We want to sell a small folding quadcopter that films everything around it at once, so people can fly first and pick their shot at home. The aircraft itself must not show in the finished picture. It goes out ready to fly at 249 g, because above 250 g many of our customers need paperwork. We plan 150,000 a year, all sold online. Folded, it has to fit a 160 x 120 x 90 mm space in the box, and it must survive a 1 m drop in that box. Our worst returns come from people who force moving parts by hand when they unpack, so that must not break anything.

In the air it should hover for 0.36 h, just under 22 minutes, on 46 W in total. Each of the four rotors must pull 1.9 N at full power, and nothing may fold up while it does. It's used outdoors in dry weather, from -10 to 40 °C. It lands by itself on short grass and gravel, so keep the main lenses at least 10 mm off the ground when it stands. Customers swap the battery without tools. It takes a normal microSD card (15 x 11 x 1 mm) and a USB-C cable (the plug's metal end is 8.25 x 2.4 mm) for getting the footage off.

I'd like the build cost near $230 with the battery, so be careful with motors and one-off parts. The factory is a plastics moulder that also casts light metal. They won't run a general wall under 0.8 mm, and they don't cast magnesium. Tell me early if that hurts the weight.

## Design

Two demands pull against each other. The camera must see everywhere and the aircraft must not be seen, yet it needs rotors, a tail and something to stand on. The mass limit then sits on top of every choice.

**Hiding the aircraft between two lenses**

A single camera on a gimbal sees only part of the scene, and needs motors that the price aim doesn't like. I use two fixed fisheye cameras of 200° each, one looking up and one down, at the front of the body. Joined at 90° from each lens axis, the images would drop everything between the two lens planes, but the belly pad only just. I join them at 86° from the lower axis and 94° from the upper. Seen from the upper lens, the rear rotors come nearest to that join, and stay about 10 mm below it; the top cover's crown, much closer to the lens, stays about 5 mm below. The front elements sit 38.7 mm above and below the nose's centre, and hull, rotors and stowed legs must stay between them.

The tail is the hard place. The lower lens is about 2.5 mm above the ground line, and the rear feet reach down to that line. With an upright lens axis they would be in the picture. I lean the axis back by 6°, so the lower plane falls toward the tail and passes about 13 mm under the feet.

Both cameras are bonded to one die-cast aluminium carrier, because any movement between them shows at the join. The nose hangs on four silicone dampers. The rotors turn at 6,900 rpm in hover and 11,400 at full thrust, which is 115 to 190 Hz. I estimate that the nose swings below 80 Hz, still to be tested. Soft dampers would stretch far in a dropped parcel, so two posts with screw heads behind the front wall limit the travel forward and sideways to 0.9 mm.

**Rotors, energy and folding**

Each propeller sweeps 140 mm. A 110 mm one would allow shorter arms, but induced power goes with one over diameter, so it would need 1.27 times as much. Front and rear rotors are 172 mm apart, which leaves 32 mm between the discs. The hover target asks for 0.36 × 46 = 16.6 Wh. Two lithium-ion pouch cells give 2 × 8.45 = 16.9 Wh for 55 g.

The front arms fold back and the rear ones forward. Their hinges differ in height by 28 mm, so the arms pass one above the other. The blades pivot freely and lie along the arms.

The rear hinges have the worst load. The leaned thrust turns a rear arm toward its folded position with 0.023 N·m, and the motor's reaction adds 0.019 at full thrust and 0.030 at its momentary peak, so 0.042 N·m and at worst 0.053. A latch with a button would hold, but it is one more thing to force. I use two steel face cams under a coil spring, which hold the arm at both ends and give way by hand. The flanks rise 0.6 mm in 12°, or 2.86 mm per radian, on lobes 61° wide, so that every arm stops at least 4° from a flank's ends. The spring gives about 43 N as fitted; with 31 N left after end play, 31 × 2.86 = 89 N·mm holds the arm even without friction. With friction I estimate that it gives way at 0.15 to 0.21 N·m.

Three 0.8 mm wires run through each arm and round its hinge to the motor controller. A rubber clamp in the body keeps the folding movement away from their solder joints.

**Standing up without scratching the lens**

Fixed legs would hang below the lower lens plane, in the picture. Two small legs therefore swing down by 116° from beside the belly. Their feet reach 13 mm below the ground line of the stowed aircraft, which lifts the lower lens to about 15 mm. They swing past the vertical onto a face of the belly cover, so a landing pushes them against that stop and not into the gears.

A gearmotor for each leg would double the motor, driver and lead. One 6 mm gearmotor turns a common cross shaft through 12 and 29 teeth. When the feet first touch, they are about 23 mm behind the pivot. If they carry the whole weight, taken as 2.76 N, that asks for 0.063 N·m, or about 0.068 with some friction under the feet. The gearmotor's rated 0.032 N·m becomes 0.077 at the legs before gear losses.

A customer who pulls on a leg would drive the gearbox backwards and strip it. The large gear therefore drives through shallow face teeth that slip at an estimated 0.10 to 0.15 N·m, while the gearmotor bears 0.088 × 29/12 = 0.21 N·m at its peak. The spring behind them is the hinges' spring, which saves a special part. A potentiometer sits on the legs' own shaft, so the angle is still known after a slip.

**One frame, and covers that only cover**

Two half shells would be the fewest mouldings, but the cheeks of a hinge could then end up in different pieces, lined up only by screws. I put all four hinges, the battery tunnel and the front wall into one middle frame of PA6-GF30. Its pin holes are drilled after moulding, and ribs under the tunnel tie the rear hinges together. The openings in its leaning front wall run level, so that a slide can leave them. Top and belly covers are PC-ABS.

At 150,000 a year, moulds pay for every shell, and each can have its own slides. Shell walls are 1.0 mm, the belly's 1.1 and the arms' 0.9. An arm is an open trough with a welded lid, since a closed tube with wires in it can't be drawn off a core. The cams, gears and clutch hub are small hard shapes, so they are metal injection moulded in stainless steel 420. Motor bases and bells are die-cast aluminium.

**Heat, power and leads**

The image processor gives off 4 W and the two fisheye cameras 2.4 W. A 20 mm blower draws air in through the nose's back, along the cameras, through folded fins on the processor's plate and out of the belly. At its free flow of 17 L/min, 6.4 W warms the air by about 19 K. The real flow will be lower.

The pack slides in from the tail and is held by two latches. Its plug has five 7 A blades a pole, so 35 A, against about 19 A at full thrust and 30 A for a moment. The card slot and the USB-C socket sit below it, also facing aft.

**Building and repairing it**

The motors go into the arms, and the arms into the frame. The nose goes on while the frame is empty, because its stop screws are driven through the battery tunnel. Cooler and main board follow from below, then the motor controller and satellite board from above, and the top cover. The belly cover comes next, with sensors, port board and leg drive already in it. Its leads have loops, so it can stand open while they are plugged in. Blades and battery are last.

A blade is changed with one screw. An arm is worse: the top cover must come off, with the belly cover for a front arm or the hinge's cap for a rear one, the pressed-in fixed cam must be drawn out, and three wires must be unsoldered. I accept that for the mass of the connectors it saves.

**Check against the brief**

- Mass, 249 g: missed. I estimate 281 g. Walls thick enough for the moulds to fill are the main reason; aluminium in place of magnesium adds only a few grams. Thinning the 1.0 mm shells to the factory's 0.8 mm saves a fifth of their mass, so 32 g would take 160 g of shells. Do you accept 281 g with its paperwork, or must I redraw the body smaller? A first layout must show whether that can save 32 g round the same cells and cameras.
- Hover, 0.36 h on 46 W: missed at that mass. The rotors' power grows with mass to the power 1.5, so at most about 55 W in all, and 16.9 / 55 = 0.31 h. At 249 g and 46 W the pack would last 0.367 h, only 2 % over the aim, so its usable energy must then be measured. A larger pack adds mass; if you accept 281 g, do you accept 0.31 h too?
- Thrust, 1.9 N a rotor: to be tested. Together that is 7.6 N, 2.8 times the estimated weight.
- Arms stay open at full power: to be tested. I calculate 0.089 against 0.053 N·m without friction. Flanks of 18° would hold only 31 × 1.91 = 59 N·mm, and a spring 10 % too weak would use up that margin and leave the rest to friction. An arm that folds drops the aircraft on whoever is below, so I take the steeper flanks, though folding by hand takes more force.
- Folded size: met, about 141 x 108 x 81 mm with the blades laid along the arms toward the hinges.
- Aircraft out of the picture: to be tested. With the legs stowed, hull and rotors lie between the lens planes, but the belly pad by only 0.3 mm, which is less than the nose's travel. The images therefore join at 86° from the lower axis and 94° from the upper, which adds 26 × tan 4° = 1.8 mm at the pad. Light from the side enters the glass behind its tip and uses up part of that, so it must be tried with the real lens.
- Lens clearance, 10 mm: met, about 15 mm on flat ground. Landing by itself on short grass and gravel is to be tested, since the feet can sink in there; if the lens then touches, the legs must become longer, and if the rear blades touch, the feet under the rear arms must.
- Forcing by hand: to be tested. Arms and legs give way within their travel, but not past their stops. What the arm roots, the pocket walls and the legs with their stop can bear there must be worked out before release.
- Drop of 1 m in the box: to be tested.
- -10 to 40 °C: to be tested, for cell capacity in the cold and processor heat at 40 °C. Nothing is sealed, so it stays a dry-weather aircraft.
- Battery without tools: met, with two finger latches.
- Card and cable: the card's mouth is 12.4 x 1.6 mm and the plug's 9.5 x 3.6 mm, so both pass. The socket's face lies 0.5 mm inside the cover's, where a thick moulded grip stops, so whether such a cable still makes good contact is to be tested. The socket carries only data; the pack charges outside the aircraft.
- $230: not costed. One leg motor, a shared spring, identical hinge parts and the missing gimbal serve it.
- 150,000 a year: the moulded, cast and metal-moulded parts are chosen for it.

**Still too heavy**

A smaller body isn't in the model that follows. Your answers on mass and hover time hold up its release.

design.py (build123d, millimetres) builds the pieces and their assembly, and ends with product, the parts list, where each made piece names the folder of its shop programs. Part 1 of 3:

FILE: design.py
"""Nose toward -x, left side toward -y."""

import math
from functools import cache

from build123d import *


LEFT, RIGHT = -1, 1
SIDES = (LEFT, RIGHT)
WALL, BELLY_WALL, STOP_WALL = 1.0, 1.1, 1.3
SEAM = 0.12  # shadow gap between covers
BOND = 0.04  # adhesive line
DRAFT = 1.0

# Fuselage: x, crown, top edge (y, z), crease (y, z), chine (y, z), belly edge (y, z)
FUSELAGE = [
    (-26.4, 68.4, 19.5, 67.2, 27.2, 55.0, 23.4, 8.5, 17.5, 4.0),
    (-6.0, 67.2, 19.3, 65.6, 26.8, 53.2, 22.8, 10.0, 15.5, 5.5),
    (12.0, 64.3, 18.5, 62.6, 25.9, 51.2, 22.0, 10.6, 14.5, 6.4),
    (30.0, 60.3, 17.3, 58.7, 24.7, 48.9, 20.9, 10.8, 14.0, 6.8),
    (48.0, 55.9, 15.7, 54.5, 23.2, 46.4, 19.6, 11.0, 13.5, 7.1),
    (66.0, 51.2, 12.4, 50.3, 19.4, 44.0, 17.2, 11.4, 12.0, 7.6),
]
CORNERS = (4, 3, 4, 4)  # blends at top edge, crease, chine and belly edge
END_BLEND = 2.2
# Shoulder over a front arm: centres of its rounded corners
SHOULDER_R = 2.5
SHOULDER = [(-60.8, 21.5, 49.4), (-55.0, 35.0, 49.0), (-37.5, 35.5, 50.0), (-23.0, 23.6, 54.0), (-17.0, 17.7, 64.4), (-31.0, 21.4, 58.9), (-20.0, 17.6, 51.0),
            (-59.6, 21.9, 36.5), (-53.8, 34.6, 36.0), (-39.0, 35.0, 35.5), (-24.0, 21.6, 30.0), (-28.5, 20.3, 9.2), (-24.0, 20.0, 9.2)]
SHOULDER_RIB_X, SHOULDER_RIB_Z = (-26.8, -25.7), (33.0, 43.5)  # the motor's wires pass over it, the antenna's lead under it
# Housing of a rear hinge
HOUSING_R = 2.0
HOUSING = [(28.5, 18.0, 25.0), (55.5, 17.0, 25.0), (37.0, 33.8, 19.6), (51.5, 34.0, 19.3), (39.5, 33.6, 8.2), (51.0, 33.7, 8.2), (35.5, 18.0, 8.2), (54.8, 17.0, 8.2)]
HOUSING_IN = 18.6
# Seams, as (x, z)
TOP_SEAM = [(-80, 48.6), (-39, 48.6), (-28, 54.6), (-6, 52.8), (12, 50.8), (30, 48.5), (51.5, 45.5), (53.5, 44.4), (61.5, 48.4), (80, 48.4)]
BELLY_SEAM, BELLY_SEAM_R = [(-80, 34.4), (-40, 34.4), (-28, 31.6), (-12, 17.8), (25, 21.9), (80, 21.9)], (0, 0, 10, 10, 0, 0)
EAR = [(69.5, 52.4), (53.5, 44.4), (43.2, 40.4), (43.8, 31.2), (58.4, 23.3), (69.5, 23.3)]  # notch for the battery's latches
EAR_R = (0, 0, 4, 5, 2, 0)
SCOOP = [(-34, 47.8), (-20, 48.0), (-2.5, 46.0), (2.6, 38.2), (0, 34.6), (-10.5, 29.2), (-22.5, 29.0), (-27, 33)]
SCOOP_Y, SCOOP_YAW = 23.0, 3  # its floor at x = 0, and how it runs out toward the front
INLET = [(-18.6, 47.1), (-3, 45.3), (1.8, 38.2), (-0.6, 35.1), (-10.6, 30.0), (-9.4, 34.0)]
SWELL, SWELL_Y, SWELL_H = [(-16, 50.2), (4.5, 49.2), (12, 38.5), (6.5, 30), (-7.5, 24.6), (-16, 25.4)], (25.15, 38), 0.8  # the flank rises toward the scoop's rear rim; its y and z at x = 0
OUTLET = [(31.5, 18.6), (51.0, 16.7), (49.5, 19.6), (34.0, 22.0)]  # tail slots, as (x, y)
OUTLET_DISH = (1.8, 0.45)  # width and depth of the hollow round a tail slot
LIP_X, LIP_DEEP, LIP_PLAY, LIP_T = (-14, 40), 1.2, 0.08, 1.15  # the top cover's lips behind its seam
BELLY_RIBS = (13.8, 19.6)  # centre the belly cover in the frame
BUTTON_X, BUTTON = 48.5, (7.5, 11)
SWITCH_H, SWITCH_TRAVEL, BUTTON_FLOAT = 2.0, 0.25, 0.35  # the button floats, so that the cover never holds the switch down

# Nose: its own frame has w along the lens axis and u aft
NOSE_AT, NOSE_LEAN = (-45, 0, 41), 6
NOSE = Pos(NOSE_AT) * Rot(0, NOSE_LEAN, 0)
BULKHEAD_U = 18.5
# Head of the nose: u above and below, half width above and below, top, underside, corner radii above and below
HEAD = [(-25.8, -25.8, 7.9, 7.9, 33.3, 19.3, 5.0, 5.0), (-25.0, -25.0, 8.7, 8.7, 34.0, 18.6, 5.6, 5.6), (-19.0, -7.0, 10.8, 15.4, 34.2, 16.0, 4.2, 2.5),
        (3.0, 3.0, 14.9, 15.8, 34.5, 15.0, 3.0, 2.5), (16.0, 16.0, 16.0, 16.2, 34.7, 14.0, 3.0, 2.5)]
WAIST_R = 2.5
WAIST = [(-22.2, 5.5, 5.6), (-14.0, 5.5, -11.3), (-14.5, 5.5, 17.0), (-6.0, 5.5, -19.5), (-17.6, 12.5, 6.2), (-10.2, 12.5, -12.6),
         (-5.0, 12.7, 17.5), (-2.5, 12.7, -18.5), (16, 13.0, 20), (16, 13.0, -21)]
NOSE_SEAM = [(4, 45), (4, 34.2), (12.6, 27.6), (11.8, 24.6), (-16.6, 9.8), (-17.0, 6.6), (-9.4, -14.2), (11.8, -25.0), (12.6, -27.6), (4, -34.2), (4, -45)]
BACK_R, BACK_U = 3, 15
BACK = [(-26, 12.0, 31.5), (8.6, 11.5, 31.1), (12, 11.4, 26.5)]
EYE_W, EYE_U = 26.3, -25.8  # forward cameras
EYE = (14.0, 12.6, 4.4)  # their windows: width, height, corner
EYE_BORE, EYE_HOLE = 7.4, 11  # in the bezel and in the shell behind it
RING_D, RING_W, RING_H, RING_EDGE, RING_CROWN_D = 22.6, 34.8, 1.7, 0.7, 20.2  # outer lens ring
DOME_W = 40.2  # crown of an outer lens

# Arms: hinge axis (x, y, underside of the knuckle) and middle of the motor ring's top, on the right side
FRONT, REAR = "front", "rear"
HINGE = {FRONT: (-46, 31, 37.9), REAR: (46, 29, 9.5)}
MOTOR = {FRONT: (-82.8, 121, 39.9), REAR: (88.8, 110.6, 17.5)}
MOTOR_LEAN, MOTOR_CANT = 6, 5  # forward and outward
FULL_THRUST = 1.9  # N a rotor
FOLD = {FRONT: 108, REAR: 112}
KNUCKLE_D, KNUCKLE_H, ROOT_HALF = 9.2, 8.4, 4.8
ARM_WALL, KEEL_T = 0.9, 1.35
# Beam: distance from the hinge, half width, top, seam, keel
BEAM = {FRONT: [(0, 4.8, 8.4, 6.4, 0), (9, 4.8, 8.4, 6.4, 0), (14.5, 4.8, 8.4, 6.4, -2.2), (22, 4.7, 7.6, 5.2, -5.2), (90, 3.7, -2.4, -4.4, -9.6)],
        REAR: [(0, 4.8, 8.4, 6.4, 0), (9, 4.8, 8.4, 6.4, 0), (14.5, 4.8, 8.4, 6.4, -1.4), (20, 4.7, 9.4, 7.0, -3.0), (85, 3.7, 3.4, 1.4, -3.6)]}
COVER_TABS, ROOT_SEAM = (32, 72), (15.6, 0.3, 0.12)  # tabs that seat a cover for welding; place, width and depth of the line across a front arm
CUP_D, CUP_TOP, CUP_BOTTOM, CUP_TAPER = 19.2, -5.8, -12.3, 9  # heights along the motor's axis
FOOT_AT = (97.2, 116.6)

# Motors
CAN_D, CAN_H, CAN_WALL = 19.05, 5.3, 0.7  # the wall carries the magnets' flux
MOTOR_FLOOR, FLOOR_T = -9.2, 0.9  # the cup's floor
BASE_T, BASE_BOLTS, BOLT_R = 2.0, (0, 120, 240), 5.4  # three M1.6 on a 10.8 circle
TUBE_D, TUBE_TOP = 7, -0.9
STATOR_D, STATOR_Z, TEETH, POLES = 15.4, (-4.5, -1.2), 9, 12
MAGNET, COMB_H = (0.8, 4.0, 22), 0.8  # thickness, height, arc; the teeth of the bell that space them
BEARING = (2, 5, 2.5, 6.2, 0.6)  # MF52ZZ: bore, outside, width, flange and its width
BEARING_SEAT = BEARING[1] - 0.01  # reamed, for a light press
SHAFT_D, SHAFT_TOP, SHAFT_HEAD = 2, 3.0, (3.2, 0.6)
LEAD_IN = 0.3  # chamfer of bores and shaft ends
BELL_UNDER, BELL_TOP = 0.5, 1.6

# Blades: distance from the pivot, leading edge, trailing edge, pitch, thickness
BLADE = [(1.5, 2.2, -2.2, 4, 1.8), (6, 2.8, -5.0, 15, 1.5), (12, 3.9, -10.2, 21, 1.25), (20, 4.6, -11.2, 20, 1.15), (32, 4.6, -10.0, 17, 1.1),
         (45, 3.8, -8.4, 14, 1.05), (57, 2.2, -6.9, 11.5, 1.0), (63, 0.6, -6.1, 10.5, 1.0), (65, -1.4, -5.6, 10, 1.0)]
AEROFOIL = [(0.03, 0.55), (0.12, 0.88), (0.3, 1.0), (0.6, 0.98), (0.8, 0.92), (0.92, 0.78)]  # share of the chord from the nose, share of the thickness
CAMBER = 0.045  # a rotor lifts 0.7 N at 6900 rpm and 1.9 N at 11400
BLADE_EDGE = 0.5
PIVOT_R, POST_H, BLADE_PLAY = 4.8, 3.9, 0.08
BLADE_EYE_D, BLADE_EYE_H, BLADE_GRIP = 6.5, 3.4, 2.4
BLADE_SWING = (-120, 139.6)  # until the trailing or the leading edge meets the other blade's eye
BLADE_SCREW_D, BLADE_SCREW_PITCH, SHOULDER_D, BLADE_HEAD = 2, 0.4, 3.2, (4.4, 0.9)
SPIN = {(FRONT, LEFT): -1, (FRONT, RIGHT): 1, (REAR, LEFT): 1, (REAR, RIGHT): -1}  # 1 is anticlockwise from above
PARKED = {(FRONT, LEFT): (-118, -33, 176), (FRONT, RIGHT): (-160, -119, 76), (REAR, LEFT): (155, -98, 89), (REAR, RIGHT): (165, -118, 70)}

# Landing legs
LEG_AXIS, LEG_SWING = (-22, 10.2), 116
LEG = [(-4.3, -4.2), (-4.3, 4.6), (23.2, 3.8), (26.4, -0.2), (12.5, -4.8)]  # the heel turns clear of the stop; only the flank beyond it lands there
LEG_R = (4.3, 4.3, 2.5, 1.2, 20)
LEG_IN, LEG_OUT = 19.6, 23.9
LEG_HUB_D, LEG_HUB_IN, LEG_BOSS_IN = 4.8, 12.5, 16.8
LEG_SHAFT_AF, LEG_SHAFT_HALF, LEG_SHAFT_END = 2.5, 16.6, 1.9  # hexagon bar with chamfered ends
MODULE, WHEEL_TEETH, PINION_TEETH, GEAR_SHIFT, GEAR_Y, GEAR_W = 0.4, 29, 12, 0.25, 7.6, 2.0
PINION_Y, JOURNAL_D, JOURNAL_Y = (7.1, 9.7), 3.4, (10.1, 11.7)  # its teeth, and its sleeve that runs in an outboard bearing
DRIVE_X = LEG_AXIS[0] + MODULE * (WHEEL_TEETH + PINION_TEETH) / 2
DRIVE_D, DRIVE_Y, DRIVE_SADDLES, STRAP_X, STRAP_T = 6, (-14.4, 6.6), (-9.5, 4.4), -8.7, 1.7
CLUTCH_H, CLUTCH_RING, CLUTCH_RISE, CLUTCH_RAMP, CLUTCH_TEETH = 1.6, (5.6, 7.4), 0.35, 15, 8
LEG_SENSOR, LEG_SENSOR_Y, LEG_SENSOR_ROTOR = (8.4, 2.4), -6.4, 4.6  # potentiometer on the shaft
LEG_PIN, LEG_PIN_Y = (1, 5), 14.4  # ISO 2338

# Arm hinges
# Cams, guides and pin are packed with PTFE grease. The detent then gives way at 0.15 to 0.21 N m; a rotor at full power turns its arm with 0.042 N m
CAM_D, CAM_BORE, CAM_RING, CAM_RISE = 5.9, 6.06, (3.8, 5.9), 0.6
CAM_LOBE, CAM_RAMP, CAM_PRELOAD = 61, 12, 6  # degrees: a lobe's mean width, a flank, and what is left of a flank at the open stop; 4 or more are left at the folded one
CAM_EAR, CAM_EAR_H, CAM_SEAT, CAM_PROUD = (3.7, 1.6), 0.9, 1.8, 0.8  # reach and width of the ears that key both cams; the cheek round the fixed one, and how far that enters the knuckle
CAM_SEAT_D = CAM_D - 0.06  # a press fit that the cheek bears without cracking
SLIDER_T, SLIDER_H = 0.9, 3.2
CAM_LIFT = CAM_RISE * CAM_PRELOAD / CAM_RAMP + 0.01
PIN_D, PIN_HOLE, PIN_HEAD = 2, 2.05, (4.0, 0.7)
PLAY_UNDER, PLAY_OVER, CHEEK, KNUCKLE_TOP = 0.15, 0.08, 1.4, 1.1
SPRING_D, SPRING_WIRE, SPRING_COILS, SPRING_FREE = 5.0, 0.9, 2.5, 5.8  # ends closed and ground; 43 N as fitted. Unloaded, it leaves the sliding cam inside the knuckle
SLIDER_Z = CAM_PROUD + CAM_RISE + CAM_LIFT + SLIDER_T
SPRING_FITTED = KNUCKLE_H - KNUCKLE_TOP - SLIDER_Z
CLIP_GROOVE, GROOVE_W, CLIP_T = 1.5, 0.5, 0.4  # DIN 6799
CHANNEL_FROM, GUARD, GUARD_Z = 5.4, (8.6, 14.2), 2.6  # dark strip in an arm's root
WINDOW, WINDOW_X, WINDOW_Z = (7.2, 5.4), {FRONT: -37.7, REAR: 38.0}, 4.6  # the wires' way through a pocket's wall; it takes their 14 mm of slack when the arm is folded
CLAMP, CLAMP_R, CLAMP_T, CLAMP_SLOT = (2.4, 4.6), 0.6, 1.5, (2.7, 0.8)
CLAMP_AT = {FRONT: (0, 17, 54.3), REAR: (24.3, 19.9, 34.8)}
RAMP = {FRONT: (5, 20), REAR: (-5, 15)}  # where the floor of a pocket begins to fall, and its slope
BUMPER_S = 66

# Screws for plastics
SCREW_D, SCREW_PITCH, PILOT, CLEAR, BOSS_D, WELL_D = 1.6, 0.35, 1.3, 1.9, 3.6, 3.5
TOP_SCREWS = [(-55.4, 25.0, 40.0), (18.0, 19.8, 43.3)]  # x, y and the face that the head bears on
BELLY_SCREWS = [(-48.5, 22.6, 33.32), (9.5, 19.0, 13.0), (46.0, 13.4, 12.0)]
TAIL_SCREW, DRIVER_HOLE = (54.2, 15.3, 45.0), 3.3  # holds the top cover's tail; it is driven through the tunnel's floor
LUG_T, TONGUE_HALF = 1.2, 19.0

# Battery tunnel
TUNNEL_X, TUNNEL_HALF, TUNNEL_Z, TUNNEL_DRAFT = (-4, 59.3), 17.6, (23.0, 43.6), 0.5
FLOOR_Z, ROOF_Z, ROOF_X, TUNNEL_OUT = 22.0, 44.5, (-22.5, 45.0), 18.55
TUNNEL_WALLS, WEBS = [(-4, 14), (22, 36)], [(6, 13), (30, 59.3)]
CROSS_RIBS, CROSS_RIB_Z = [(47.0, 48.2), (55.9, 57.0)], (16.5, 11.6)  # tie the rear hinges together under the floor; lowest edge in the middle and at the ends
PACK_PLAY, PACK_X, PACK_WALL = 0.25, (-3.4, 59.5, 60.4, 66.9), 0.9  # front, flange, rim, rear
PACK_END = [[(15.4, 48.2), (20.7, 43.2), (19.2, 22.2)], [(13.6, 47.9), (18.4, 42.9), (17.2, 22.6)]]
PACK_DISH = (45, 1.4, 35)  # radius, depth and height of the hollow in its end
CELL, CUSHION, CUSHION_SLOT = (62, 31, 7.9), (30.2, 15.6, 1.2), (5, 1.6)  # the case leaves the cells 1.35 mm, or 8.5 %, to swell
CATCH_X, CATCH_Y, LATCH_Z, LATCH_ROOT = (41.0, 42.4), 20.3, (32.8, 38.4), 57.5
LATCH_FOOT, LATCH_T, BARB_H, LATCH_PRESS = (26, 41.5), 1.0, 1.05, 4.8  # degrees that a finger turns it in
LATCH_GRIP = [(46, 39.6), (46, 31.6), (56.2, 26.6), (57.4, 35), (56.2, 43.4)]  # the ridge round the finger's place
CONTACT_Z, CONTACTS, PLUG_HALF = 45.5, range(-11, 12, 2), 12.6

# Boards: x0, x1, half width, underside, thickness, holes.
BOARDS = {
    "main": (-6, 42.5, 15.8, 13.3, 1.0, [(-1.5, 12.5), (39, 12.5)]),
    "motor": (2, 52, 16, 48.0, 1.0, [(13.2, 12.8), (42, 12.8)]),
    "satellite": (-22.3, -3.3, 14.8, 48.0, 1.0, [(-19.1, 11.5), (-6.6, 11.5)]),
    "port": (49.3, 64.0, 14.3, 13.3, 1.0, [(53.5, 11.2)]),
}
BOARD_R = 1
# Sockets: board, kind or number of ways, place, the way that the lead leaves, and whether it is on the underside.
# Those of the main board all face the belly, where they are open to a finger until its cover goes on
SOCKETS = {
    "right antenna": ("main", "coax", -3.0, 7.4, 180, True), "left antenna": ("main", "coax", -3.0, -7.4, 0, True),
    "upper fisheye": ("main", "flex 40", 15, 8.8, 90, True), "lower fisheye": ("main", "flex 40", 15, -8.8, -90, True),
    "nose": ("main", "flex 40", 6.4, 0, 180, True), "belly sensors": ("main", "flex 40", 24.2, -0.2, 0, True), "port": ("main", "flex 40", 39.7, -4.0, 0, True),
    "motor link": ("main", 8, 14.5, 13.1, 90, True), "sensor bus": ("main", 6, 14.5, -13.1, -90, True), "leg drive": ("main", 5, 30.0, -13.1, 90, True),
    "feed": ("main", "power", 4.1, 12.2, 90, True), "blower": ("main", 2, 4.1, -13.1, -90, True),
    "main link": ("motor", 8, 10.2, 4.5, 90, False), "main feed": ("motor", "power", 5.4, 12.2, 90, False),
    "satellite": ("satellite", 6, -12.85, -12.1, -90, False),
    "port flex": ("port", "flex 40", 51.6, 0, 180, False),
    "upper eye": ("light", "flex 16", 3.3, 4.4, 90, False), "lower eye": ("light", "flex 16", -3.3, 4.4, 90, False), "nose flex": ("light", "flex 40", 0, -4.4, -90, False),
}
# Solder pads
DRIVER_X, PHASE_X, PHASE_Y = {FRONT: 21.7, REAR: 33.5}, (-3.5, 0.3, 4.1), 14.3
CELL_TABS = [(-7.8, 8.0), (-7.8, -8.0), (0.2, -8.0), (0.2, 8.0)]  # minus and plus of the lower cell, then of the upper one
SOC_X, SOC, PAD_T = 15, (12, 1.1), 0.75  # the pad is 1 thick, and is drawn squeezed
SINK_Z, SINK_T, SINK_X, SINK_HALF = 16.5, 1.1, (-18, 42.5), (14.9, 10.4)
FIN_X, FIN_H, FIN_T, FIN_PITCH, FINS = (-6.6, 35.4), 4.2, 0.2, 1.8, 12
BLOWER, BLOWER_X, BLOWER_EYE, BLOWER_EAR_T, BLOWER_SCREWS = (20, 6), -16.9, 12, 1.2, [(-14.5, 12), (-14.5, -12)]
HOOD_HALF, HOOD_TOP, HOOD_WALL = 7.0, 34.8, 1.15
# The blower draws its air through the nose: in at slots in its back, along both cameras, out at a window and through a foam ring. Widths, heights and w
AIR_SLOT, AIR_SLOTS, AIR_WINDOW, LEAD_WINDOW, AIR_RING = (10, 1.5), (19, 21.8, 24.6), (10, 9, -10), (12, 4.4, 1.2), (3, 4)
DAMPER_GAP, DAMPER_HOLE, DAMPER_GRIP, DAMPER_TAIL = 3.5, 3.0, 1.0, (1.2, 3.5)
NOSE_WAIST, BOARD_WAIST = 2.6, 1.2  # diameters of the dampers, all of 20 Shore A; cameras and inertial sensors swing on them at under 80 Hz
NOSE_DAMPERS = [(9.3, 12), (9.3, -20.3)]  # y, w
NOSE_STOP, STOP_POST, STOP_HEAD, NOSE_TRAVEL = (10.6, -3.4), 3.2, (6, 0.5), 0.9  # two posts stand free in the bulkhead, with a screw head behind it
NOSE_SCREW, SPINE_U, SPINE_T = (10.6, 3.0), -9.7, 1.2
FISHEYE_W, LENS_THREAD, LENS_PITCH, LENS_HOLE = 10.8, 18, 0.5, 20.4
RING_BOTTOM, RING_SPIGOT_D, DOME_SEAT, DOME_SEAT_D = 33.2, 19.8, 35.8, 19.0
BARREL_W, GASKET = 35.4, (17.7, 14.9, 0.5)  # with the ring seated on the barrel's flange, the gasket is squeezed by a fifth
LIGHT_BOARD, LIGHT_U, LIGHT_HOLES = (14, 20, 0.8), -12.2, (-6.3, 6.3)
STATUS = [(-4.5, -14.6), (4.5, -14.6), (6.6, -11.5), (6.6, 14.2), (-6.6, 14.2), (-6.6, -11.5)]
PACK_BOARD_X, PACK_BOARD = 62.4, (26.6, 22, 0.8)
# Belly: sensor blister, keel and what looks through it
BLISTER = [(7.0, 11.0, 5.0), (18.5, 11.0, 5.2), (5.0, 12.0, 9.0), (21.5, 12.0, 9.0)]
KEEL, KEEL_X = [(-23.0, 2.5, 2.5), (-17.0, 2.5, 2.5), (-25.6, 9.8, 4.0), (-19.5, 9.8, 4.0), (-27.2, 11.5, 8.0), (-13.0, 11.5, 8.0)], -20  # it houses the leg gear
RANGE_X, RANGE_Z, DOWN_CAMERAS, DOWN_Z = 12.8, 4.9, (-1.5, 31.0), 8.4
EXHAUST, EXHAUST_X, EXHAUST_Y = (12, 1.8), 44, (-7, -3.5, 0, 3.5, 7)  # slots that let the blower's air out behind the fins
USB, CARD = (9.5, 3.6, 16.1), (12.4, 1.6, 12.5)  # mouths for a USB-C plug and a microSD card: width, height, level
CARD_X, NAIL_NOTCH = 57.1, (7, 2.6, 11.0)  # the holder leaves the card's end 1.2 proud, and a nail gets under it
USB_X = (57.9, 65.2)  # the socket reaches into its mouth, to 0.5 inside the cover's face


def slope(degrees):
    return math.tan(math.radians(degrees))


def outline(points, radius=0, inset=0.0, at=Plane.XY):
    """A closed polygon with rounded corners, moved in by inset."""
    corners = [Vector(p) for p in points]
    radii = radius if isinstance(radius, (tuple, list)) else [radius] * len(corners)
    turn = math.copysign(1, sum(a.cross(b).Z for a, b in zip(corners, corners[1:] + corners[:1])))
    arcs = []
    for before, corner, after, r in zip(corners[-1:] + corners, corners, corners[1:] + corners[:1], radii):
        a, b = (corner - before).normalized(), (after - corner).normalized()
        bend = math.atan2(a.cross(b).Z, a.dot(b))
        inward = (Vector(-a.Y, a.X) + Vector(-b.Y, b.X)).normalized() * turn
        corner, way = corner + inward * inset / math.cos(bend / 2), math.copysign(1, bend * turn)
        r = r and max(r - inset * way, 0.2)
        run = r * abs(math.tan(bend / 2))
        arcs.append([at.from_local_coords(p) for p in (corner - a * run, corner + inward * way * r * (1 / math.cos(bend / 2) - 1), corner + b * run)])
    edges = []
    for arc, following in zip(arcs, arcs[1:] + arcs[:1]):
        if (arc[0] - arc[2]).length > 1e-6:
            edges.append(Edge.make_three_point_arc(*arc))
        edges.append(Edge.make_line(arc[2], following[0]))
    return Wire(edges)


def across(axis, value):
    """The plane square to an axis, with (y, z), (x, z) or (x, y) as its coordinates."""
    return {"x": Plane.YZ.offset(value), "y": Plane.XZ.offset(-value), "z": Plane.XY.offset(value)}[axis]


def prism(points, axis, start, end, radius=0, inset=0.0, draft=0.0):
    """An outline run along an axis; with draft it narrows toward its end."""
    first = outline(points, radius, inset, across(axis, start))
    if not draft:
        return Solid.extrude(Face(first), across(axis, end).origin - across(axis, start).origin)
    return Solid.make_loft([first, outline(points, radius, inset + abs(end - start) * slope(draft), across(axis, end))], ruled=True)


def oblong(a0, a1, b0, b1):
    return [(a0, b0), (a1, b0), (a1, b1), (a0, b1)]


def centred(length, width, a=0.0, b=0.0):
    return oblong(a - length / 2, a + length / 2, b - width / 2, b + width / 2)


def block(x0, x1, y0, y1, z0, z1):
    return Solid.make_box(abs(x1 - x0), abs(y1 - y0), abs(z1 - z0), Plane((min(x0, x1), min(y0, y1), min(z0, z1))))


def peg(d, axis, start, end, at=(0, 0), draft=0.0):
    """A round boss or hole along an axis; with draft it narrows toward its end."""
    a, b = (across(axis, v).from_local_coords(at) for v in (start, end))
    plane, length = Plane(a, z_dir=b - a), abs(end - start)
    return Solid.make_cone(d / 2, d / 2 - length * slope(draft), length, plane) if draft else Solid.make_cylinder(d / 2, length, plane)


def lead_in(d, axis, mouth, inward, at=(0, 0), size=LEAD_IN):
    """The chamfer at the mouth of a bore."""
    return peg(d + 2 * size, axis, mouth, mouth + 1.5 * size * inward, at, 45)


def sector(inner, outer, low, high, arc):
    """Part of a ring about z, from +x on, between two radii."""
    return Solid.revolve(Face(outline(oblong(inner, outer, low, high), at=Plane.XZ)), arc, Axis.Z)


def turned(profile):
    """A body of revolution about z, from (radius, height) corners."""
    return Solid.revolve(Face(outline(profile, at=Plane.XZ)), 360, Axis.Z)


def pebble(centres, radius):
    """A faceted body whose edges and corners are blended."""
    with BuildPart() as body:
        ConvexPolyhedron(centres)
        offset(amount=radius, kind=Kind.ARC)
    return body.part.solid()


def handed(shape, side):
    return shape if side == RIGHT else shape.mirror(Plane.XZ)


def both(*shapes):
    return [handed(shape, side) for shape in shapes for side in SIDES]


def wide(half):
    """Points of the right half, with those of the left."""
    return [(p[0], p[1] * side, *p[2:]) for p in half for side in SIDES]


def above(line, lift=0.0, reach=60, radii=()):
    """All that lies over a seam."""
    return prism([*((x, z + lift) for x, z in line), (line[-1][0], 120), (line[0][0], 120)], "y", -reach, reach, radii and (*radii, 0, 0) or 0)


def above_belly(lift=0.0):
    return above(BELLY_SEAM, lift, radii=BELLY_SEAM_R)


def placed(place, shape):
    return shape.transform_shape(Matrix(place.wrapped.Transformation()))


# The skin. Each body is given at an inset: 0 is the outside, a wall's thickness the room inside.
def fuselage_section(row, inset, plane):
    _, crown, *rest = row
    half = list(zip(rest[::2], rest[1::2]))
    edge_y, edge_z = half[0]
    points = [(0, 2 * crown - edge_z - 0.2 * (crown - edge_z)), *half, *((-y, z) for y, z in reversed(half))]
    crown_r = 0.7 * edge_y**2 / (points[0][1] - edge_z)
    return outline(points, (crown_r, *CORNERS, *CORNERS[::-1]), inset, plane)


@cache
def fuselage(inset=0.0):
    lean = slope(NOSE_LEAN)
    front = Plane((FUSELAGE[0][0] - lean * NOSE_AT[2] + inset, 0, 0), x_dir=(0, 1, 0), z_dir=(1, 0, -lean))
    planes = [front, *(across("x", row[0]) for row in FUSELAGE[1:-1]), Plane((FUSELAGE[-1][0] - inset - 0.6, 0, 0), x_dir=(0, 1, 0), z_dir=(1, 0, -slope(DRAFT)))]
    body = Solid.make_loft([fuselage_section(row, inset, plane) for row, plane in zip(FUSELAGE, planes)])
    ends = body.faces().sort_by(Axis.X)
    return body.fillet(max(END_BLEND - inset, 0.2), [*ends[0].edges(), *ends[-1].edges()])


@cache
def shoulder(inset=0.0):
    return pebble(SHOULDER, SHOULDER_R - inset)


@cache
def housing(inset=0.0):
    return pebble(HOUSING, HOUSING_R - inset)


@cache
def airframe(inset=0.0):
    return fuselage(inset).fuse(*both(shoulder(inset)))


def head_section(row, inset, first):
    u_top, u_low, y_top, y_low, top, low, r_top, r_low = row
    lean = Vector(u_top - u_low, 0, top - low).normalized()
    plane = Plane((u_low + first, 0, low), x_dir=(0, 1, 0), z_dir=(lean.Z, 0, -lean.X))
    high = math.hypot(u_top - u_low, top - low)
    return outline([(y_low, 0), (y_top, high), (-y_top, high), (-y_low, 0)], (r_low, r_top, r_top, r_low), inset / lean.Z**0.5, plane)


@cache
def waist(inset=0.0):
    return pebble(wide(WAIST), WAIST_R - inset)


@cache
def nose_body(inset=0.0):
    rows = HEAD[1:] if inset else HEAD
    head = Solid.make_loft([head_section(row, inset, 1.6 * inset / WALL * (k == 0)) for k, row in enumerate(rows)], ruled=True)
    return waist(inset).fuse(head, head.mirror(Plane.XY))


@cache
def back_body(inset=0.0):
    return pebble(wide([(u, y, w * way) for u, y, w in BACK for way in (1, -1)]), BACK_R - inset)


def ahead_of_seam(shift=0.0):
    return prism([*((u + shift, w) for u, w in NOSE_SEAM), (-60, -45), (-60, 45)], "y", -40, 40, (0, 0, 2, 2, 2, 2, 2, 2, 2, 0, 0, 0, 0))


def arm_place(end, side):
    """Origin under the knuckle, x along the arm."""
    (x, y, z), (mx, my, _) = HINGE[end], MOTOR[end]
    return Pos(x, y * side, z) * Rot(0, 0, math.degrees(math.atan2((my - y) * side, mx - x)))


def motor_place(end, side):
    """Origin in the middle of the motor ring's top, z along the shaft, x along the arm."""
    x, y, z = MOTOR[end]
    shaft, along = Vector(-slope(MOTOR_LEAN), side * slope(MOTOR_CANT), 1).normalized(), Plane(arm_place(end, side)).x_dir
    return Location(Plane((x, y * side, z), x_dir=along - shaft * along.dot(shaft), z_dir=shaft))


def seat_place(end):
    """The motor's place as the right arm sees it."""
    return arm_place(end, RIGHT).inverse() * motor_place(end, RIGHT)


def trough(end, inset=0.0, rise=0.0):
    """The lower part of a beam, up to its seam; its keel is thicker than its sides."""
    keel = inset * (KEEL_T / ARM_WALL - 1)
    return Solid.make_loft([outline([(half, seam + rise + inset), (-half, seam + rise + inset), (0.5 - half, low + 2.6), (2.4 - half - keel / 2, low + keel), (half - 2.4 + keel / 2, low + keel), (half - 0.5, low + 2.6)],
                                    (0, 0, 2, 1.5, 1.5, 2), inset, across("x", s)) for s, half, _, seam, low in BEAM[end]], ruled=True)


def ridge(end, inset=0.0, sink=0.0):
    """The upper part of a beam, down to its seam."""
    return Solid.make_loft([outline([(half, seam - sink - inset), (half - 0.1, seam + 0.7), (half - 2, top), (2 - half, top), (0.1 - half, seam + 0.7), (-half, seam - sink - inset)],
                                    (0, 1, 2, 2, 1, 0), inset, across("x", s)) for s, half, top, seam, _ in BEAM[end]], ruled=True)


def cup(end, inset=0.0, rise=0.0):
    return placed(seat_place(end), peg(CUP_D - 2 * inset + 2 * rise * slope(CUP_TAPER), "z", CUP_TOP + rise, CUP_BOTTOM + inset, draft=CUP_TAPER))


def camber_line(row, share):
    """The middle of a blade's section, at a share of its chord from the leading edge."""
    s, lead, trail, pitch, _ = row
    y = lead - share * (lead - trail)
    return Vector(s, y, 1.6 + y * slope(pitch) + 4 * CAMBER * (lead - trail) * share * (1 - share))


def blade_body():
    wires = []
    for row in BLADE:
        stations = [(share, row[4] * thick) for share, thick in AEROFOIL] + [(1, BLADE_EDGE)]
        upper, lower = ([camber_line(row, share) + Vector(0, 0, face * thick / 2) for share, thick in stations] for face in (1, -1))
        wires.append(Wire([Edge.make_spline([*reversed(upper), camber_line(row, 0), *lower]), Edge.make_line(lower[-1], upper[-1])]))
    return Solid.make_loft(wires)


# Airframe
def heading(end):
    """Of the right arm when open, in degrees from +x."""
    return math.degrees(math.atan2(MOTOR[end][1] - HINGE[end][1], MOTOR[end][0] - HINGE[end][0]))


def folds(end, side=RIGHT):
    """1 where the arm folds anticlockwise."""
    return -side if end == FRONT else side


def pocket(end, grow=0.0, under=0.0, over=0.0, reach=70):
    """The room that a right arm's root sweeps: its two upright walls are the stops."""
    (x, y, z), way = HINGE[end], folds(end)
    along = lambda angle: Vector(math.cos(math.radians(angle)), math.sin(math.radians(angle)))
    opened, folded, half = along(heading(end)), along(heading(end) + way * FOLD[end]), ROOT_HALF + 0.02
    corner = Vector(x, y) - (opened + folded).normalized() * half / math.sin(math.radians(FOLD[end] / 2))
    far, last = corner + opened * reach, corner + folded * 28
    plan = prism([tuple(p)[:2] for p in (corner, far, Vector(last.X, far.Y), last)], "z", z - 12, z + 14, (half, 0, 0, 0), -grow * 1.22, 0.55 * bool(grow))
    (start, fall), low, high = RAMP[end], z - PLAY_UNDER - under, z + KNUCKLE_H + PLAY_OVER + over
    side = [(x + way * 45, high), (x + way * 45, low), (x + start, low), (x - way * 28, low - (28 - abs(start)) * slope(fall)), (x - way * 28, high)]
    return plan & prism(side, "y", y + reach, y - 12, 0, -reach * slope(0.55), 0.55)


def scoop_plane(shift=0.0):
    """All that lies outside the floor of the right flank's scoop."""
    return Solid.make_box(120, 70, 90, Plane(Pos(0, SCOOP_Y - shift, 30) * Rot(-1.2, 0, -SCOOP_YAW) * Pos(-60, 0, -30)))


def scoop(grow=0.0):
    return prism(SCOOP, "y", 29, 21, 2.5, -grow - 5 * slope(6), 6) & scoop_plane(grow)


def inlet(grow=0.0, start=21.0, end=28.0):
    return prism(INLET, "y", start, end, (0.5, 2, 2, 2, 0.5, 2), -grow)


def tunnel(inset=0.0, front=TUNNEL_X[0], rear=TUNNEL_X[1]):
    return prism(oblong(-TUNNEL_HALF, TUNNEL_HALF, *TUNNEL_Z), "x", rear, front, 2, inset + (TUNNEL_X[1] - rear) * slope(TUNNEL_DRAFT), TUNNEL_DRAFT)


def ear(inset=0.0, start=-40, end=40):
    return prism(EAR, "y", start, end, EAR_R, inset)


def hexagon(across_flats, turn=0.0, at=(0, 0)):
    r = across_flats / math.sqrt(3)
    return [(at[0] + r * math.cos(math.radians(turn + 60 * k)), at[1] + r * math.sin(math.radians(turn + 60 * k))) for k in range(6)]


def cam_angle(end, side=RIGHT):
    """Of the fixed cam's lobes: the sliding ones stand on a flank at both stops, so that the spring holds the arm against them."""
    return heading(end) * side + (CAM_LOBE - CAM_PRELOAD) * folds(end, side)


def cam_ears(start, end, grow=0.0, draft=0.0):
    reach, width = CAM_EAR
    return prism(centred(2 * reach, width), "z", start, end, 0.3, -grow, draft)


def cam_place(end, side):
    x, y, z = HINGE[end]
    return Pos(x, y * side, z - PLAY_UNDER - CAM_SEAT) * Rot(0, 0, cam_angle(end, side))


def cam_seat(end):
    """The fixed cam is pressed into a right lower cheek until its ears bottom."""
    return [placed(cam_place(end, RIGHT), shape) for shape in (peg(CAM_SEAT_D, "z", -0.2, CAM_SEAT + 0.5), cam_ears(-0.2, CAM_EAR_H, 0.02), lead_in(CAM_SEAT_D, "z", -0.01, 1))]


def cheek_top(end):
    return HINGE[end][2] + KNUCKLE_H + PLAY_OVER + CHEEK


def boss(at, tip, root, d=BOSS_D):
    """A screw boss along z, d across at its tip."""
    return peg(d + 2 * abs(root - tip) * slope(0.6), "z", root, tip, at[:2], 0.6)


def pilot(at, mouth, end, axis="z"):
    return peg(PILOT, axis, mouth, end, at[:2], 0.55)


def board_holes(name):
    return wide(BOARDS[name][5])


def board_top(name):
    return BOARDS[name][3] + BOARDS[name][4]


def outlet(grow=0.0):
    return prism(OUTLET, "z", 46, 70, (1.2, 0.8, 1.2, 1.2), -grow)


def outlet_dish():
    """The hollow round the right tail slot, in the plane of the bevel."""
    middles = [(Vector(OUTLET[i]) + Vector(OUTLET[k])) / 2 for i, k in ((0, 3), (1, 2), (2, 3))]
    a, b, c = (max((hit for hit, _ in fuselage().find_intersection_points(Axis(at, (0, 0, 1)))), key=lambda hit: hit.Z) for at in middles)
    bevel, (width, depth), rims = Plane(a, x_dir=b - a, z_dir=(b - a).cross(c - a)), OUTLET_DISH, []
    for level, grow in ((depth, 2 * width), (-depth, 0.1)):
        plane = bevel.offset(level)
        corners = [plane.to_local_coords(bevel.offset(-depth).intersect(Axis((x, y, 0), (0, 0, 1)))) for x, y in OUTLET]
        rims.append(outline([(p.X, p.Y) for p in corners], 1.3, -grow, plane))
    return Solid.make_loft(rims, ruled=True)


DISH_WALL = WALL + OUTLET_DISH[1]


def dish_backing():
    """Keeps the wall whole under the hollow, and seats the grille."""
    return placed(Pos(0, -0.4), prism(OUTLET, "z", 60, 44, 1.2, -1.5, 1)) & above(TOP_SEAM, 0.5) & fuselage(WALL / 2) - fuselage(DISH_WALL)


def flank_y(x, z):
    """Of the right flank's outside, between crease and chine."""
    before, after = next(pair for pair in zip(FUSELAGE, FUSELAGE[1:]) if pair[1][0] >= x)
    crease_y, crease_z, chine_y, chine_z = (a + (b - a) * (x - before[0]) / (after[0] - before[0]) for a, b in zip(before[4:8], after[4:8]))
    return chine_y + (crease_y - chine_y) * (z - chine_z) / (crease_z - chine_z)


def cover_lip():
    """Reaches down behind the right flank: it centres the top cover and closes the seam."""
    edge = [(x, flank_y(x, z - LIP_DEEP) - WALL - LIP_PLAY) for x, z in [(LIP_X[0], 53.4), *TOP_SEAM[3:6], (LIP_X[1], 47.1)]]
    strip = lambda out: prism([*((x, y + out) for x, y in edge), *((x, y - LIP_T) for x, y in reversed(edge))], "z", 60, 40, 0, -8 * slope(0.6), 0.6)
    return (strip(0) & above(TOP_SEAM, -LIP_DEEP)).fuse(strip(0.7) & above(TOP_SEAM, SEAM)) & fuselage(WALL / 2)


def button_hole(grow=0.0, start=50.0):
    return prism(centred(*BUTTON, BUTTON_X), "z", start, 70, 1.8, -grow)


def make_top_cover():
    # Screw bosses and lips inside
    with BuildPart() as cover:
        add(airframe())
        add(above(TOP_SEAM, SEAM), mode=Mode.INTERSECT)
        add(airframe(WALL), mode=Mode.SUBTRACT)
        add([*(boss(at, at[2] + LUG_T, 62) & airframe(WALL / 2) for at in wide([*TOP_SCREWS, TAIL_SCREW])), *both(cover_lip(), dish_backing())])
        add([pilot(at, at[2] + LUG_T, at[2] + deep) for screws, deep in ((TOP_SCREWS, 6.8), ([TAIL_SCREW], 5.5)) for at in wide(screws)], mode=Mode.SUBTRACT)
        add([*both(outlet(), outlet_dish()), button_hole()], mode=Mode.SUBTRACT)
    return cover.part


def frame_lugs():
    """Lugs in the right shoulder: one for a screw of the top cover, a boss for one of the belly cover."""
    (x, y, z), (bx, by, bz) = TOP_SCREWS[0], BELLY_SCREWS[0]
    return [prism([(x - 2.4, 17), (x + 3.0, 17), (x + 3.0, y + 2.4), (x - 2.4, y + 2.4)], "z", z, z + LUG_T, 1.5),
            prism([(17, z - 8), (20.7, z - 8), (20.85, z + 0.1), (17, z + 0.1)], "x", x - 2.4, x + 3.0) & above_belly(SEAM),
            prism(oblong(bx - 2.1, bx + 2.1, 17, by + 4.4), "z", bz + LUG_T, bz + 8, 1, 0, 0.6)]


def bulkhead_tongue(grow=0.0):
    """Where the frame's front wall reaches down into the belly cover."""
    return prism([(-30.4, 8.6), (-22, 8.6), (-22, 40), (-30.9, 40)], "y", -TONGUE_HALF - grow, TONGUE_HALF + grow, 0, -grow)


@cache
def frame_room():
    """The inside of the middle frame, round the walls of the front pockets and the scoops."""
    backing = prism([(-35, 48.8), (-20, 49.0), (-2, 47.0), (3.8, 38.4), (4.2, 12), (-35, 12)], "y", 18, 35, 1) & scoop_plane(STOP_WALL)
    catch = prism(oblong(*CATCH_X, CATCH_Y, 26), "z", 23, LATCH_Z[1] + 0.6, 0, -0.1, 0.6)
    rim = prism([(-57, 34.3), (-53.8, 34.3), (-53.8, 35.3), (-36, 35.3), (-36, 40), (-57, 40)], "z", 30, 37)
    return airframe(WALL).cut(*both(pocket(FRONT, STOP_WALL, CAM_SEAT, CHEEK), backing, catch, rim))


def rear_housing():
    """Cheeks and walls of the right rear hinge."""
    x, y, z = HINGE[REAR]
    with BuildPart() as part:
        add(housing())
        add(prism([(HOUSING_IN - 0.2, 23), (HOUSING_IN + 1.3, 23), (HOUSING_IN + 1.3, cheek_top(REAR) + 0.1), (y + 11, cheek_top(REAR) - 0.1), (y + 11, 0), (HOUSING_IN + 0.2, 0)], "x", 20, 62), mode=Mode.INTERSECT)
        add(prism([(37.2, 19.8), (54.6, 19.8), (53.4, 27.0), (50.8, 22.8), (37.2, 23.7)], "z", 5, cheek_top(REAR) - CHEEK, (0.8, 0.8, 0.8, 1.5, 0.8), 0, 0.8), mode=Mode.SUBTRACT)
        add(peg(8.6, "z", 5, z - PLAY_UNDER - CAM_SEAT, (x, y), 2), mode=Mode.SUBTRACT)
    return part.part


def swell():
    y, z = SWELL_Y
    plane = lambda lift, yaw: Plane(Pos(0, y + lift, z) * Rot(-5.3, 0, yaw) * Pos(0, 0, -z) * Location(Plane.XZ))
    return Solid.make_loft([outline(SWELL, 7, 0, plane(-0.3, -2)), outline(SWELL, 7, 5.5, plane(0.65 * SWELL_H, -0.5))], ruled=True)


def cross_rib(front, rear):
    """Carries the rear arms' bending from one housing to the other."""
    middle, ends = CROSS_RIB_Z
    half = [(HOUSING_IN + 0.5, FLOOR_Z + 0.4), (HOUSING_IN + 0.5, ends), (HOUSING_IN - 0.6, ends), (14.6, middle)]
    rib = prism([*half, *((-y, z) for y, z in reversed(half))], "x", front - 1, rear + 1) & prism(oblong(front, rear, -20, 20), "z", FLOOR_Z + 0.4, ends, 0, 0, 0.55)
    return rib & block(0, 70, -16.4, 16.4, 0, 30).fuse(*both(housing()))


def shoulder_rib():
    """Carries the right front arm's bending from the flank into the front wall."""
    rib = prism(oblong(*SHOULDER_RIB_X, 0, HINGE[FRONT][1]), "z", *SHOULDER_RIB_Z, 0, 0, 0.55)
    return (rib & shoulder(0.9 * WALL)) - scoop_plane(STOP_WALL / 2)


def tail_lug():
    """Runs on from the roof, with a rib along its edge, and steps up over the screw's head."""
    x, y, z = TAIL_SCREW
    step, end, low = x - 2.0, x + 2.2, ROOF_Z - DAMPER_GRIP
    under = [(step, low), (step, z), (end, z), (end, z + LUG_T)]
    return [prism([(ROOF_X[1] - 3, low), *under, (step - 1.1, z + LUG_T), (step - 1.2, ROOF_Z), (ROOF_X[1] - 3, ROOF_Z)], "y", y - 2.0, TUNNEL_OUT),
            prism([(30, low), *under, (step - 1.1, z + LUG_T), (step - 1.2, 46.7), (38, 46.7), (30, ROOF_Z)], "y", 16, 20) & prism(oblong(20, 70, TUNNEL_OUT - 1.2, TUNNEL_OUT - 0.05), "z", low - 0.5, 48, 0, 0, DRAFT)]


def roof_windows():
    return [oblong(-18.5, -7.5, -7, 7), oblong(16.5, 35, -11, 11)]


def make_middle_frame(drilled=True):
    with BuildPart() as frame:
        add(airframe())
        add(above_belly(SEAM).fuse(bulkhead_tongue()).cut(above(TOP_SEAM), block(TUNNEL_X[1], 90, -50, 50, 0, 70), block(54, 60, -50, 50, 40, 60)), mode=Mode.INTERSECT)
        add(frame_room(), mode=Mode.SUBTRACT)
        add(both(swell()))
        # Tunnel: floor, side walls, roof and the shelf ahead of it
        webs = [block(*web, -30, 30, FLOOR_Z + 0.02, 23) & fuselage(WALL / 2) for web in WEBS]
        low, high = FLOOR_Z + 0.5, ROOF_Z - 0.3
        section = prism([(-TUNNEL_OUT - 0.25, low), (TUNNEL_OUT + 0.25, low), (TUNNEL_OUT - 0.01, high), (0.01 - TUNNEL_OUT, high)], "x", -10, 50)
        walls = [section & prism([(a + 0.25, low - 1), (b - 0.25, low - 1), (b + 0.02, high + 1), (a - 0.02, high + 1)], "y", -20, 20) for a, b in TUNNEL_WALLS]
        edge = [(TUNNEL_X[0] + 0.3, TUNNEL_OUT + 0.3), (TUNNEL_WALLS[1][1], TUNNEL_OUT + 0.3), (TUNNEL_WALLS[1][1], TUNNEL_OUT + 0.05), (TUNNEL_X[1], TUNNEL_OUT + 0.05)]
        floor = prism([*edge, *((x, -y) for x, y in reversed(edge))], "z", FLOOR_Z + 0.02, TUNNEL_Z[0] + 0.7)
        roof = prism(oblong(*ROOF_X, -TUNNEL_OUT, TUNNEL_OUT), "z", ROOF_Z - DAMPER_GRIP, ROOF_Z, 2)
        x, y, z = TOP_SCREWS[1]
        lugs = both(prism(oblong(x - 2.4, x + 2.4, 15, y + 1.9), "z", z, z + LUG_T, 1.5), *(lug & shoulder(WALL / 2) for lug in frame_lugs()))
        add([*webs, *walls, floor, roof, block(TUNNEL_X[0], ROOF_X[1] - 2, -TUNNEL_OUT, TUNNEL_OUT, 42.6, ROOF_Z - 0.5), *lugs, *both(rear_housing(), *tail_lug())])
        add([*(cross_rib(*rib) for rib in CROSS_RIBS), *both(shoulder_rib())])
        add([*(boss(at, BOARDS["motor"][3], ROOF_Z - 0.5) for at in board_holes("motor")), *(boss(at, SINK_Z + SINK_T, FLOOR_Z + 0.5) for at in board_holes("main")),
             *(boss(at, at[2] + LUG_T, FLOOR_Z + 0.5) for at in wide(BELLY_SCREWS[1:]))])
        clamp_x, clamp_y, clamp_z = CLAMP_AT[FRONT]
        add(both(prism(centred(2.6, 1.6, clamp_x, clamp_y - CLAMP[0] / 2 - 0.73), "z", ROOF_Z - 0.5, clamp_z + CLAMP[1] / 2, 0.4, 0, 0.6)))
        gap = prism(oblong(TUNNEL_WALLS[0][1] - 0.45, TUNNEL_WALLS[1][0] + 0.45, 14.5, 19.5), "z", 20, z, 0, 0, 0.7)
        add([tunnel(0, rear=70), *both(gap, peg(DRIVER_HOLE, "z", 21, 25, TAIL_SCREW[:2])), *(prism(w, "z", 41, 46, 2) for w in roof_windows())], mode=Mode.SUBTRACT)
        # Hinge pockets, wire windows, scoops and the notches for the battery's latches
        add([*both(pocket(FRONT), pocket(REAR), scoop() - (shoulder() & block(-40, -15, 0, 45, cheek_top(FRONT) - CHEEK, 60)), ear(0, 17.7, 40))], mode=Mode.SUBTRACT)
        add(both(inlet(), *(wire_window(end) for end in HINGE)), mode=Mode.SUBTRACT)
        holes = [shape for end in HINGE for shape in cam_seat(end)]
        holes += [peg(PIN_HOLE, "z", at[2] + 5, cheek_top(end) + 1, at[:2]) for end, at in HINGE.items() if drilled]
        holes += [peg(CLEAR, "z", at[2] - 0.5, at[2] + 2, at[:2]) for at in (*TOP_SCREWS, TAIL_SCREW)] + [pilot(at, at[2] + LUG_T, at[2] + 6.8) for at in BELLY_SCREWS]
        holes += [pilot(at, BOARDS["motor"][3], TUNNEL_Z[1] - 1) for at in BOARDS["motor"][5]] + [pilot(at, SINK_Z + SINK_T, FLOOR_Z + 0.1) for at in BOARDS["main"][5]]
        holes += [peg(DAMPER_HOLE, "z", ROOF_Z - 2, ROOF_Z + 1, at) for at in BOARDS["satellite"][5]]
        add([*both(*holes), *bulkhead_openings()], mode=Mode.SUBTRACT)
    return frame.part


def wire_window(end, out=0.0):
    return prism(centred(*WINDOW, WINDOW_X[end], HINGE[end][2] + WINDOW_Z), "y", HINGE[end][1] + out, {FRONT: 22.8, REAR: 17.5}[end], 1, -(out + 3) * slope(0.6), 0.6)


def nose_window(size, start, end, level=None):
    width, height, w = size
    return prism(centred(width, height, 0, w if level is None else level), "x", start, end, 1.5)


def bulkhead_openings():
    """The windows and the holes of dampers and stop posts run level through the leaning wall, so that a slide can leave them."""
    middle = lambda y, w: (NOSE * Pos(BULKHEAD_U + WALL / 2, y, w)).position
    windows = [(size, middle(0, size[2])) for size in (AIR_WINDOW, LEAD_WINDOW)]
    holes = [*((DAMPER_HOLE + 0.1, middle(*at)) for at in NOSE_DAMPERS), (STOP_POST + 2 * NOSE_TRAVEL, middle(*NOSE_STOP))]
    return [*(nose_window(size, at.X - 3, at.X + 1.2, at.Z) for size, at in windows), *both(*(peg(d, "x", at.X - 3, at.X + 1, (at.Y, at.Z)) for d, at in holes))]

def leg_recess(grow=0.0):
    """The rebate that a right leg lies in; its front face is the stop that carries a landing."""
    x, z = LEG_AXIS
    down = Vector(math.cos(math.radians(LEG_SWING)), -math.sin(math.radians(LEG_SWING)))
    foot = Vector(down.Y, -down.X) * 4.62 + down * 14
    corner = foot - down * (4.95 - foot.Y) / -down.Y
    side = [(corner.X, corner.Y), (23.4, 4.15), (27, -0.2), (28, foot.Y), (foot.X, foot.Y)]
    return prism([(x + a, z + b) for a, b in side], "y", 17, 30, (4.62, 2.8, 1.5, 0, 0), -grow) & Solid.make_box(90, 20, 40, Plane(Pos(0, LEG_IN - 0.3 - grow, z) * Rot(-1, 0, 0) * Pos(-50, 0, -20)))


@cache
def belly_body(inset=0.0):
    body = airframe(inset).fuse(pebble(wide(BLISTER), 1.5 - inset), pebble(wide(KEEL), 1.5 - inset))
    return body.cut(*both(leg_recess(inset)))


def housing_notch():
    return housing(-SEAM) & prism([(HOUSING_IN - 0.05, 0), (30, 0), (30, 30), (16.5, 30), (16.5, 10.6), (HOUSING_IN - 0.15, 10.6)], "x", 20, 62)


def belly_rib(x):
    """Stands up behind the frame's right flank."""
    (x0, z0), (x1, z1) = BELLY_SEAM[3:5]
    seam = z0 + (z1 - z0) * (x - x0) / (x1 - x0)
    y = flank_y(x, seam) - WALL - LIP_PLAY
    side = [(y - 1.6, 7), (y - 1.4, seam + 1.5), (y - 0.4, seam + 1.5), (y, seam + 0.8), (y, seam - 0.3), (y + 0.5, seam - 0.3), (y + 0.5, 7)]
    return prism(side, "x", x - 1, x + 1) & prism(centred(1.35, 20, x, y), "z", 7, seam + 2, 0, 0, 0.5)


def belly_well(at, grow=0.0):
    """The recess that a screw of the belly cover sits in."""
    return peg(WELL_D + 2 * grow + 2 * at[2] * slope(0.6), "z", 0, at[2] + grow * LUG_T / WALL, at[:2], 0.6)


def port_mouths(start=63.0, end=70.0):
    return [prism(centred(w, h, 0, z), "x", start, end, 0.45 * h) for w, h, z in (USB, CARD, NAIL_NOTCH)]


def make_belly_cover():
    (x, z), (well_x, well_y, well_z) = LEG_AXIS, BELLY_SCREWS[0]
    bearing = prism([(x - 3.7, 2), (x + 3.7, 2), (x + 3.5, z + 3.5), (x - 3.5, z + 3.5)], "y", 15, 19, (0, 0, 3.3, 3.3))
    bearing &= prism([(LEG_BOSS_IN - 0.15, 1), (20, 1), (20, z + 4), (LEG_BOSS_IN, z + 4)], "x", x - 5, x + 5)
    web = prism(oblong(well_x - 2.3, well_x + 2.3, 17, well_y), "z", 20, well_z + LUG_T - 0.2, 0, -0.15, 0.6)
    with BuildPart() as cover:
        add(belly_body())
        add([above_belly(), belly_body(BELLY_WALL)], mode=Mode.SUBTRACT)
        inside = both(*(belly_well(at, WALL) for at in BELLY_SCREWS), bearing, web)
        inside += [prism(oblong(DRIVE_X - DRIVE_D / 2 - 1.1, STRAP_X, y - 0.6, y + 0.6), "z", 1, z, 0, -0.1, 0.8) for y in DRIVE_SADDLES] + [boss((STRAP_X, y), z + DRIVE_D / 2, 2, 4.3) for y in DRIVE_SADDLES]
        inside += [boss(at, BOARDS["port"][3], 6) for at in board_holes("port")] + [prism(centred(7.6, 7.6, at), "z", 4, DOWN_Z, 1, -0.1, 1) for at in DOWN_CAMERAS]
        inside += [prism(centred(9, 15, RANGE_X), "z", 3, RANGE_Z, 1), prism(oblong(DRIVE_X - 3, DRIVE_X + 3, *JOURNAL_Y), "z", 2, z, 0, -0.05, 0.8)]
        inside += [prism(centred(6, 1.3, x, LEG_SENSOR_Y + LEG_SENSOR[1] / 2), "z", 1, z - LEG_SENSOR[0] / 2 - BOND, 0, 0, 0.8)]
        add([body & belly_body(WALL / 2) for body in inside + both(*(belly_rib(x) for x in BELLY_RIBS))])
        add([bulkhead_tongue(SEAM) & placed(NOSE, block(0, BULKHEAD_U + 2, -20, 20, -50, 10)), *both(housing_notch()), *port_mouths()], mode=Mode.SUBTRACT)
        holes = [*(belly_well(at) for at in BELLY_SCREWS), *(peg(CLEAR, "z", at[2] - 1, at[2] + 2, at[:2]) for at in BELLY_SCREWS), peg(LEG_HUB_D + 0.25, "y", 15, 21, LEG_AXIS)]
        holes += [pilot(at, BOARDS["port"][3], 8.7) for at in BOARDS["port"][5]]
        add(both(*holes), mode=Mode.SUBTRACT)
        add([peg(DRIVE_D + 2 * BOND, "y", -12, DRIVE_Y[1], (DRIVE_X, z)), journal_bore(), *(pilot((STRAP_X, y), z + DRIVE_D / 2, 9.2) for y in DRIVE_SADDLES),
             *(peg(5.2, "z", 3, DOWN_Z + 1, (at, 0), 4) for at in DOWN_CAMERAS), prism(centred(5.4, 11.4, RANGE_X), "z", 2, 6, 1.2)], mode=Mode.SUBTRACT)
        add([prism(centred(*EXHAUST, EXHAUST_X, y), "z", 5, 10, 0.8) for y in EXHAUST_Y], mode=Mode.SUBTRACT)
    return cover.part


def make_hinge_cap(side=RIGHT):
    with BuildPart() as cap:
        add(housing())
        y = HINGE[REAR][1]
        add(prism([(y - 11, cheek_top(REAR) + 0.16), (y + 11, cheek_top(REAR) - 0.06), (y + 11, 30), (y - 11, 30)], "x", 20, 62), mode=Mode.INTERSECT)
        add([housing(WALL), prism([(24, 10), (60, 10), (60, 20.35), (42, 21.95), (24, 23.15)], "z", 18, 30)], mode=Mode.SUBTRACT)
    return handed(cap.part, side)


def inlet_slots():
    # Louvres of a flank grille, as (x, z) outlines
    return [[(x, 43.9 - 0.12 * (x + 14)), (x + 1.1, 43.8 - 0.12 * (x + 14)), (x + 1.1 + run, low), (x + run, low)] for x, run, low in ((-14, 5.6, 35), (-11.2, 5.2, 35.2), (-8.4, 4.6, 36), (-5.6, 3.6, 37.2))]


def make_flank_grille(side=RIGHT):
    with BuildPart() as grille:
        add(inlet(-0.05) & scoop_plane(STOP_WALL + 0.5) - scoop_plane(0.1))
        add(inlet(0.7, 19) & scoop_plane(STOP_WALL + WALL) - scoop_plane(STOP_WALL + BOND))
        add([prism(slot, "y", 18, 28, 0.4) for slot in inlet_slots()], mode=Mode.SUBTRACT)
    return handed(grille.part, side)


def outlet_slots():
    return [prism(centred(1.2, 1.7, x, 20.3 - 0.125 * (x - 33)), "z", 44, 70, 0.4) for x in (35.5, 38.1, 40.7, 43.3, 45.9)]


def make_tail_grille(side=RIGHT):
    with BuildPart() as grille:
        add(outlet(-0.05) & fuselage(OUTLET_DISH[1] + 0.15) - fuselage(DISH_WALL + 0.45))
        add(placed(Pos(0, -0.9), outlet(0.6)) & above(TOP_SEAM, 1.4) & fuselage(DISH_WALL + BOND) - fuselage(DISH_WALL + WALL))
        add(outlet_slots(), mode=Mode.SUBTRACT)
    return handed(grille.part, side)


def make_power_button():
    with BuildPart() as key:
        add(button_hole(-0.15) & fuselage(0.05) - fuselage(WALL + 0.75))
        add(placed(Pos(0, 0, -BUTTON_FLOAT), button_hole(0.7) & fuselage(WALL) - fuselage(2 * WALL)))
        add(peg(2.2, "z", 54.2, board_top("motor") + SWITCH_H, (BUTTON_X, 0), 1))
    return key.part


# Nose, in its own frame: x is u, z is w
def up_and_down(*shapes):
    return [*shapes, *(shape.mirror(Plane.XY) for shape in shapes)]


def eye(inset, start, end, level=EYE_W):
    return prism(centred(*EYE[:2], 0, level), "x", start, end, EYE[2], inset)


def status_outline(grow=0.0):
    return prism(STATUS, "x", -30, -11.5, 1.5, -grow)


def lens_notch():
    return prism(oblong(-LENS_HOLE / 2, 30, -LENS_HOLE / 2, LENS_HOLE / 2), "z", 30, 37, (LENS_HOLE / 2 - 0.1, 0, 0, LENS_HOLE / 2 - 0.1))


def make_nose_shell():
    with BuildPart() as shell:
        add(nose_body())
        add(ahead_of_seam(), mode=Mode.INTERSECT)
        add(nose_body(WALL), mode=Mode.SUBTRACT)
        add(both(peg(BOSS_D + 0.3, "x", -23, SPINE_U, NOSE_SCREW, 0.6) & waist(WALL / 2)))
        add([pilot((NOSE_SCREW[0] * side, NOSE_SCREW[1]), SPINE_U, SPINE_U - 5, "x") for side in SIDES], mode=Mode.SUBTRACT)
        add([status_outline(), *up_and_down(eye(0, -27, EYE_U + 1.5), peg(EYE_HOLE, "x", -26, -22, (0, EYE_W)), lens_notch())], mode=Mode.SUBTRACT)
    return shell.part


def back_well(side, grow=0.0):
    """The deep recess for a screw that draws back, carrier and shell together."""
    floor = SPINE_U + SPINE_T + WALL - grow
    return peg(WELL_D + 2 * grow + 2 * (18 - floor) * slope(0.6), "x", 18, floor, (NOSE_SCREW[0] * side, NOSE_SCREW[1]), 0.6)


STOP_U = BULKHEAD_U + WALL + NOSE_TRAVEL
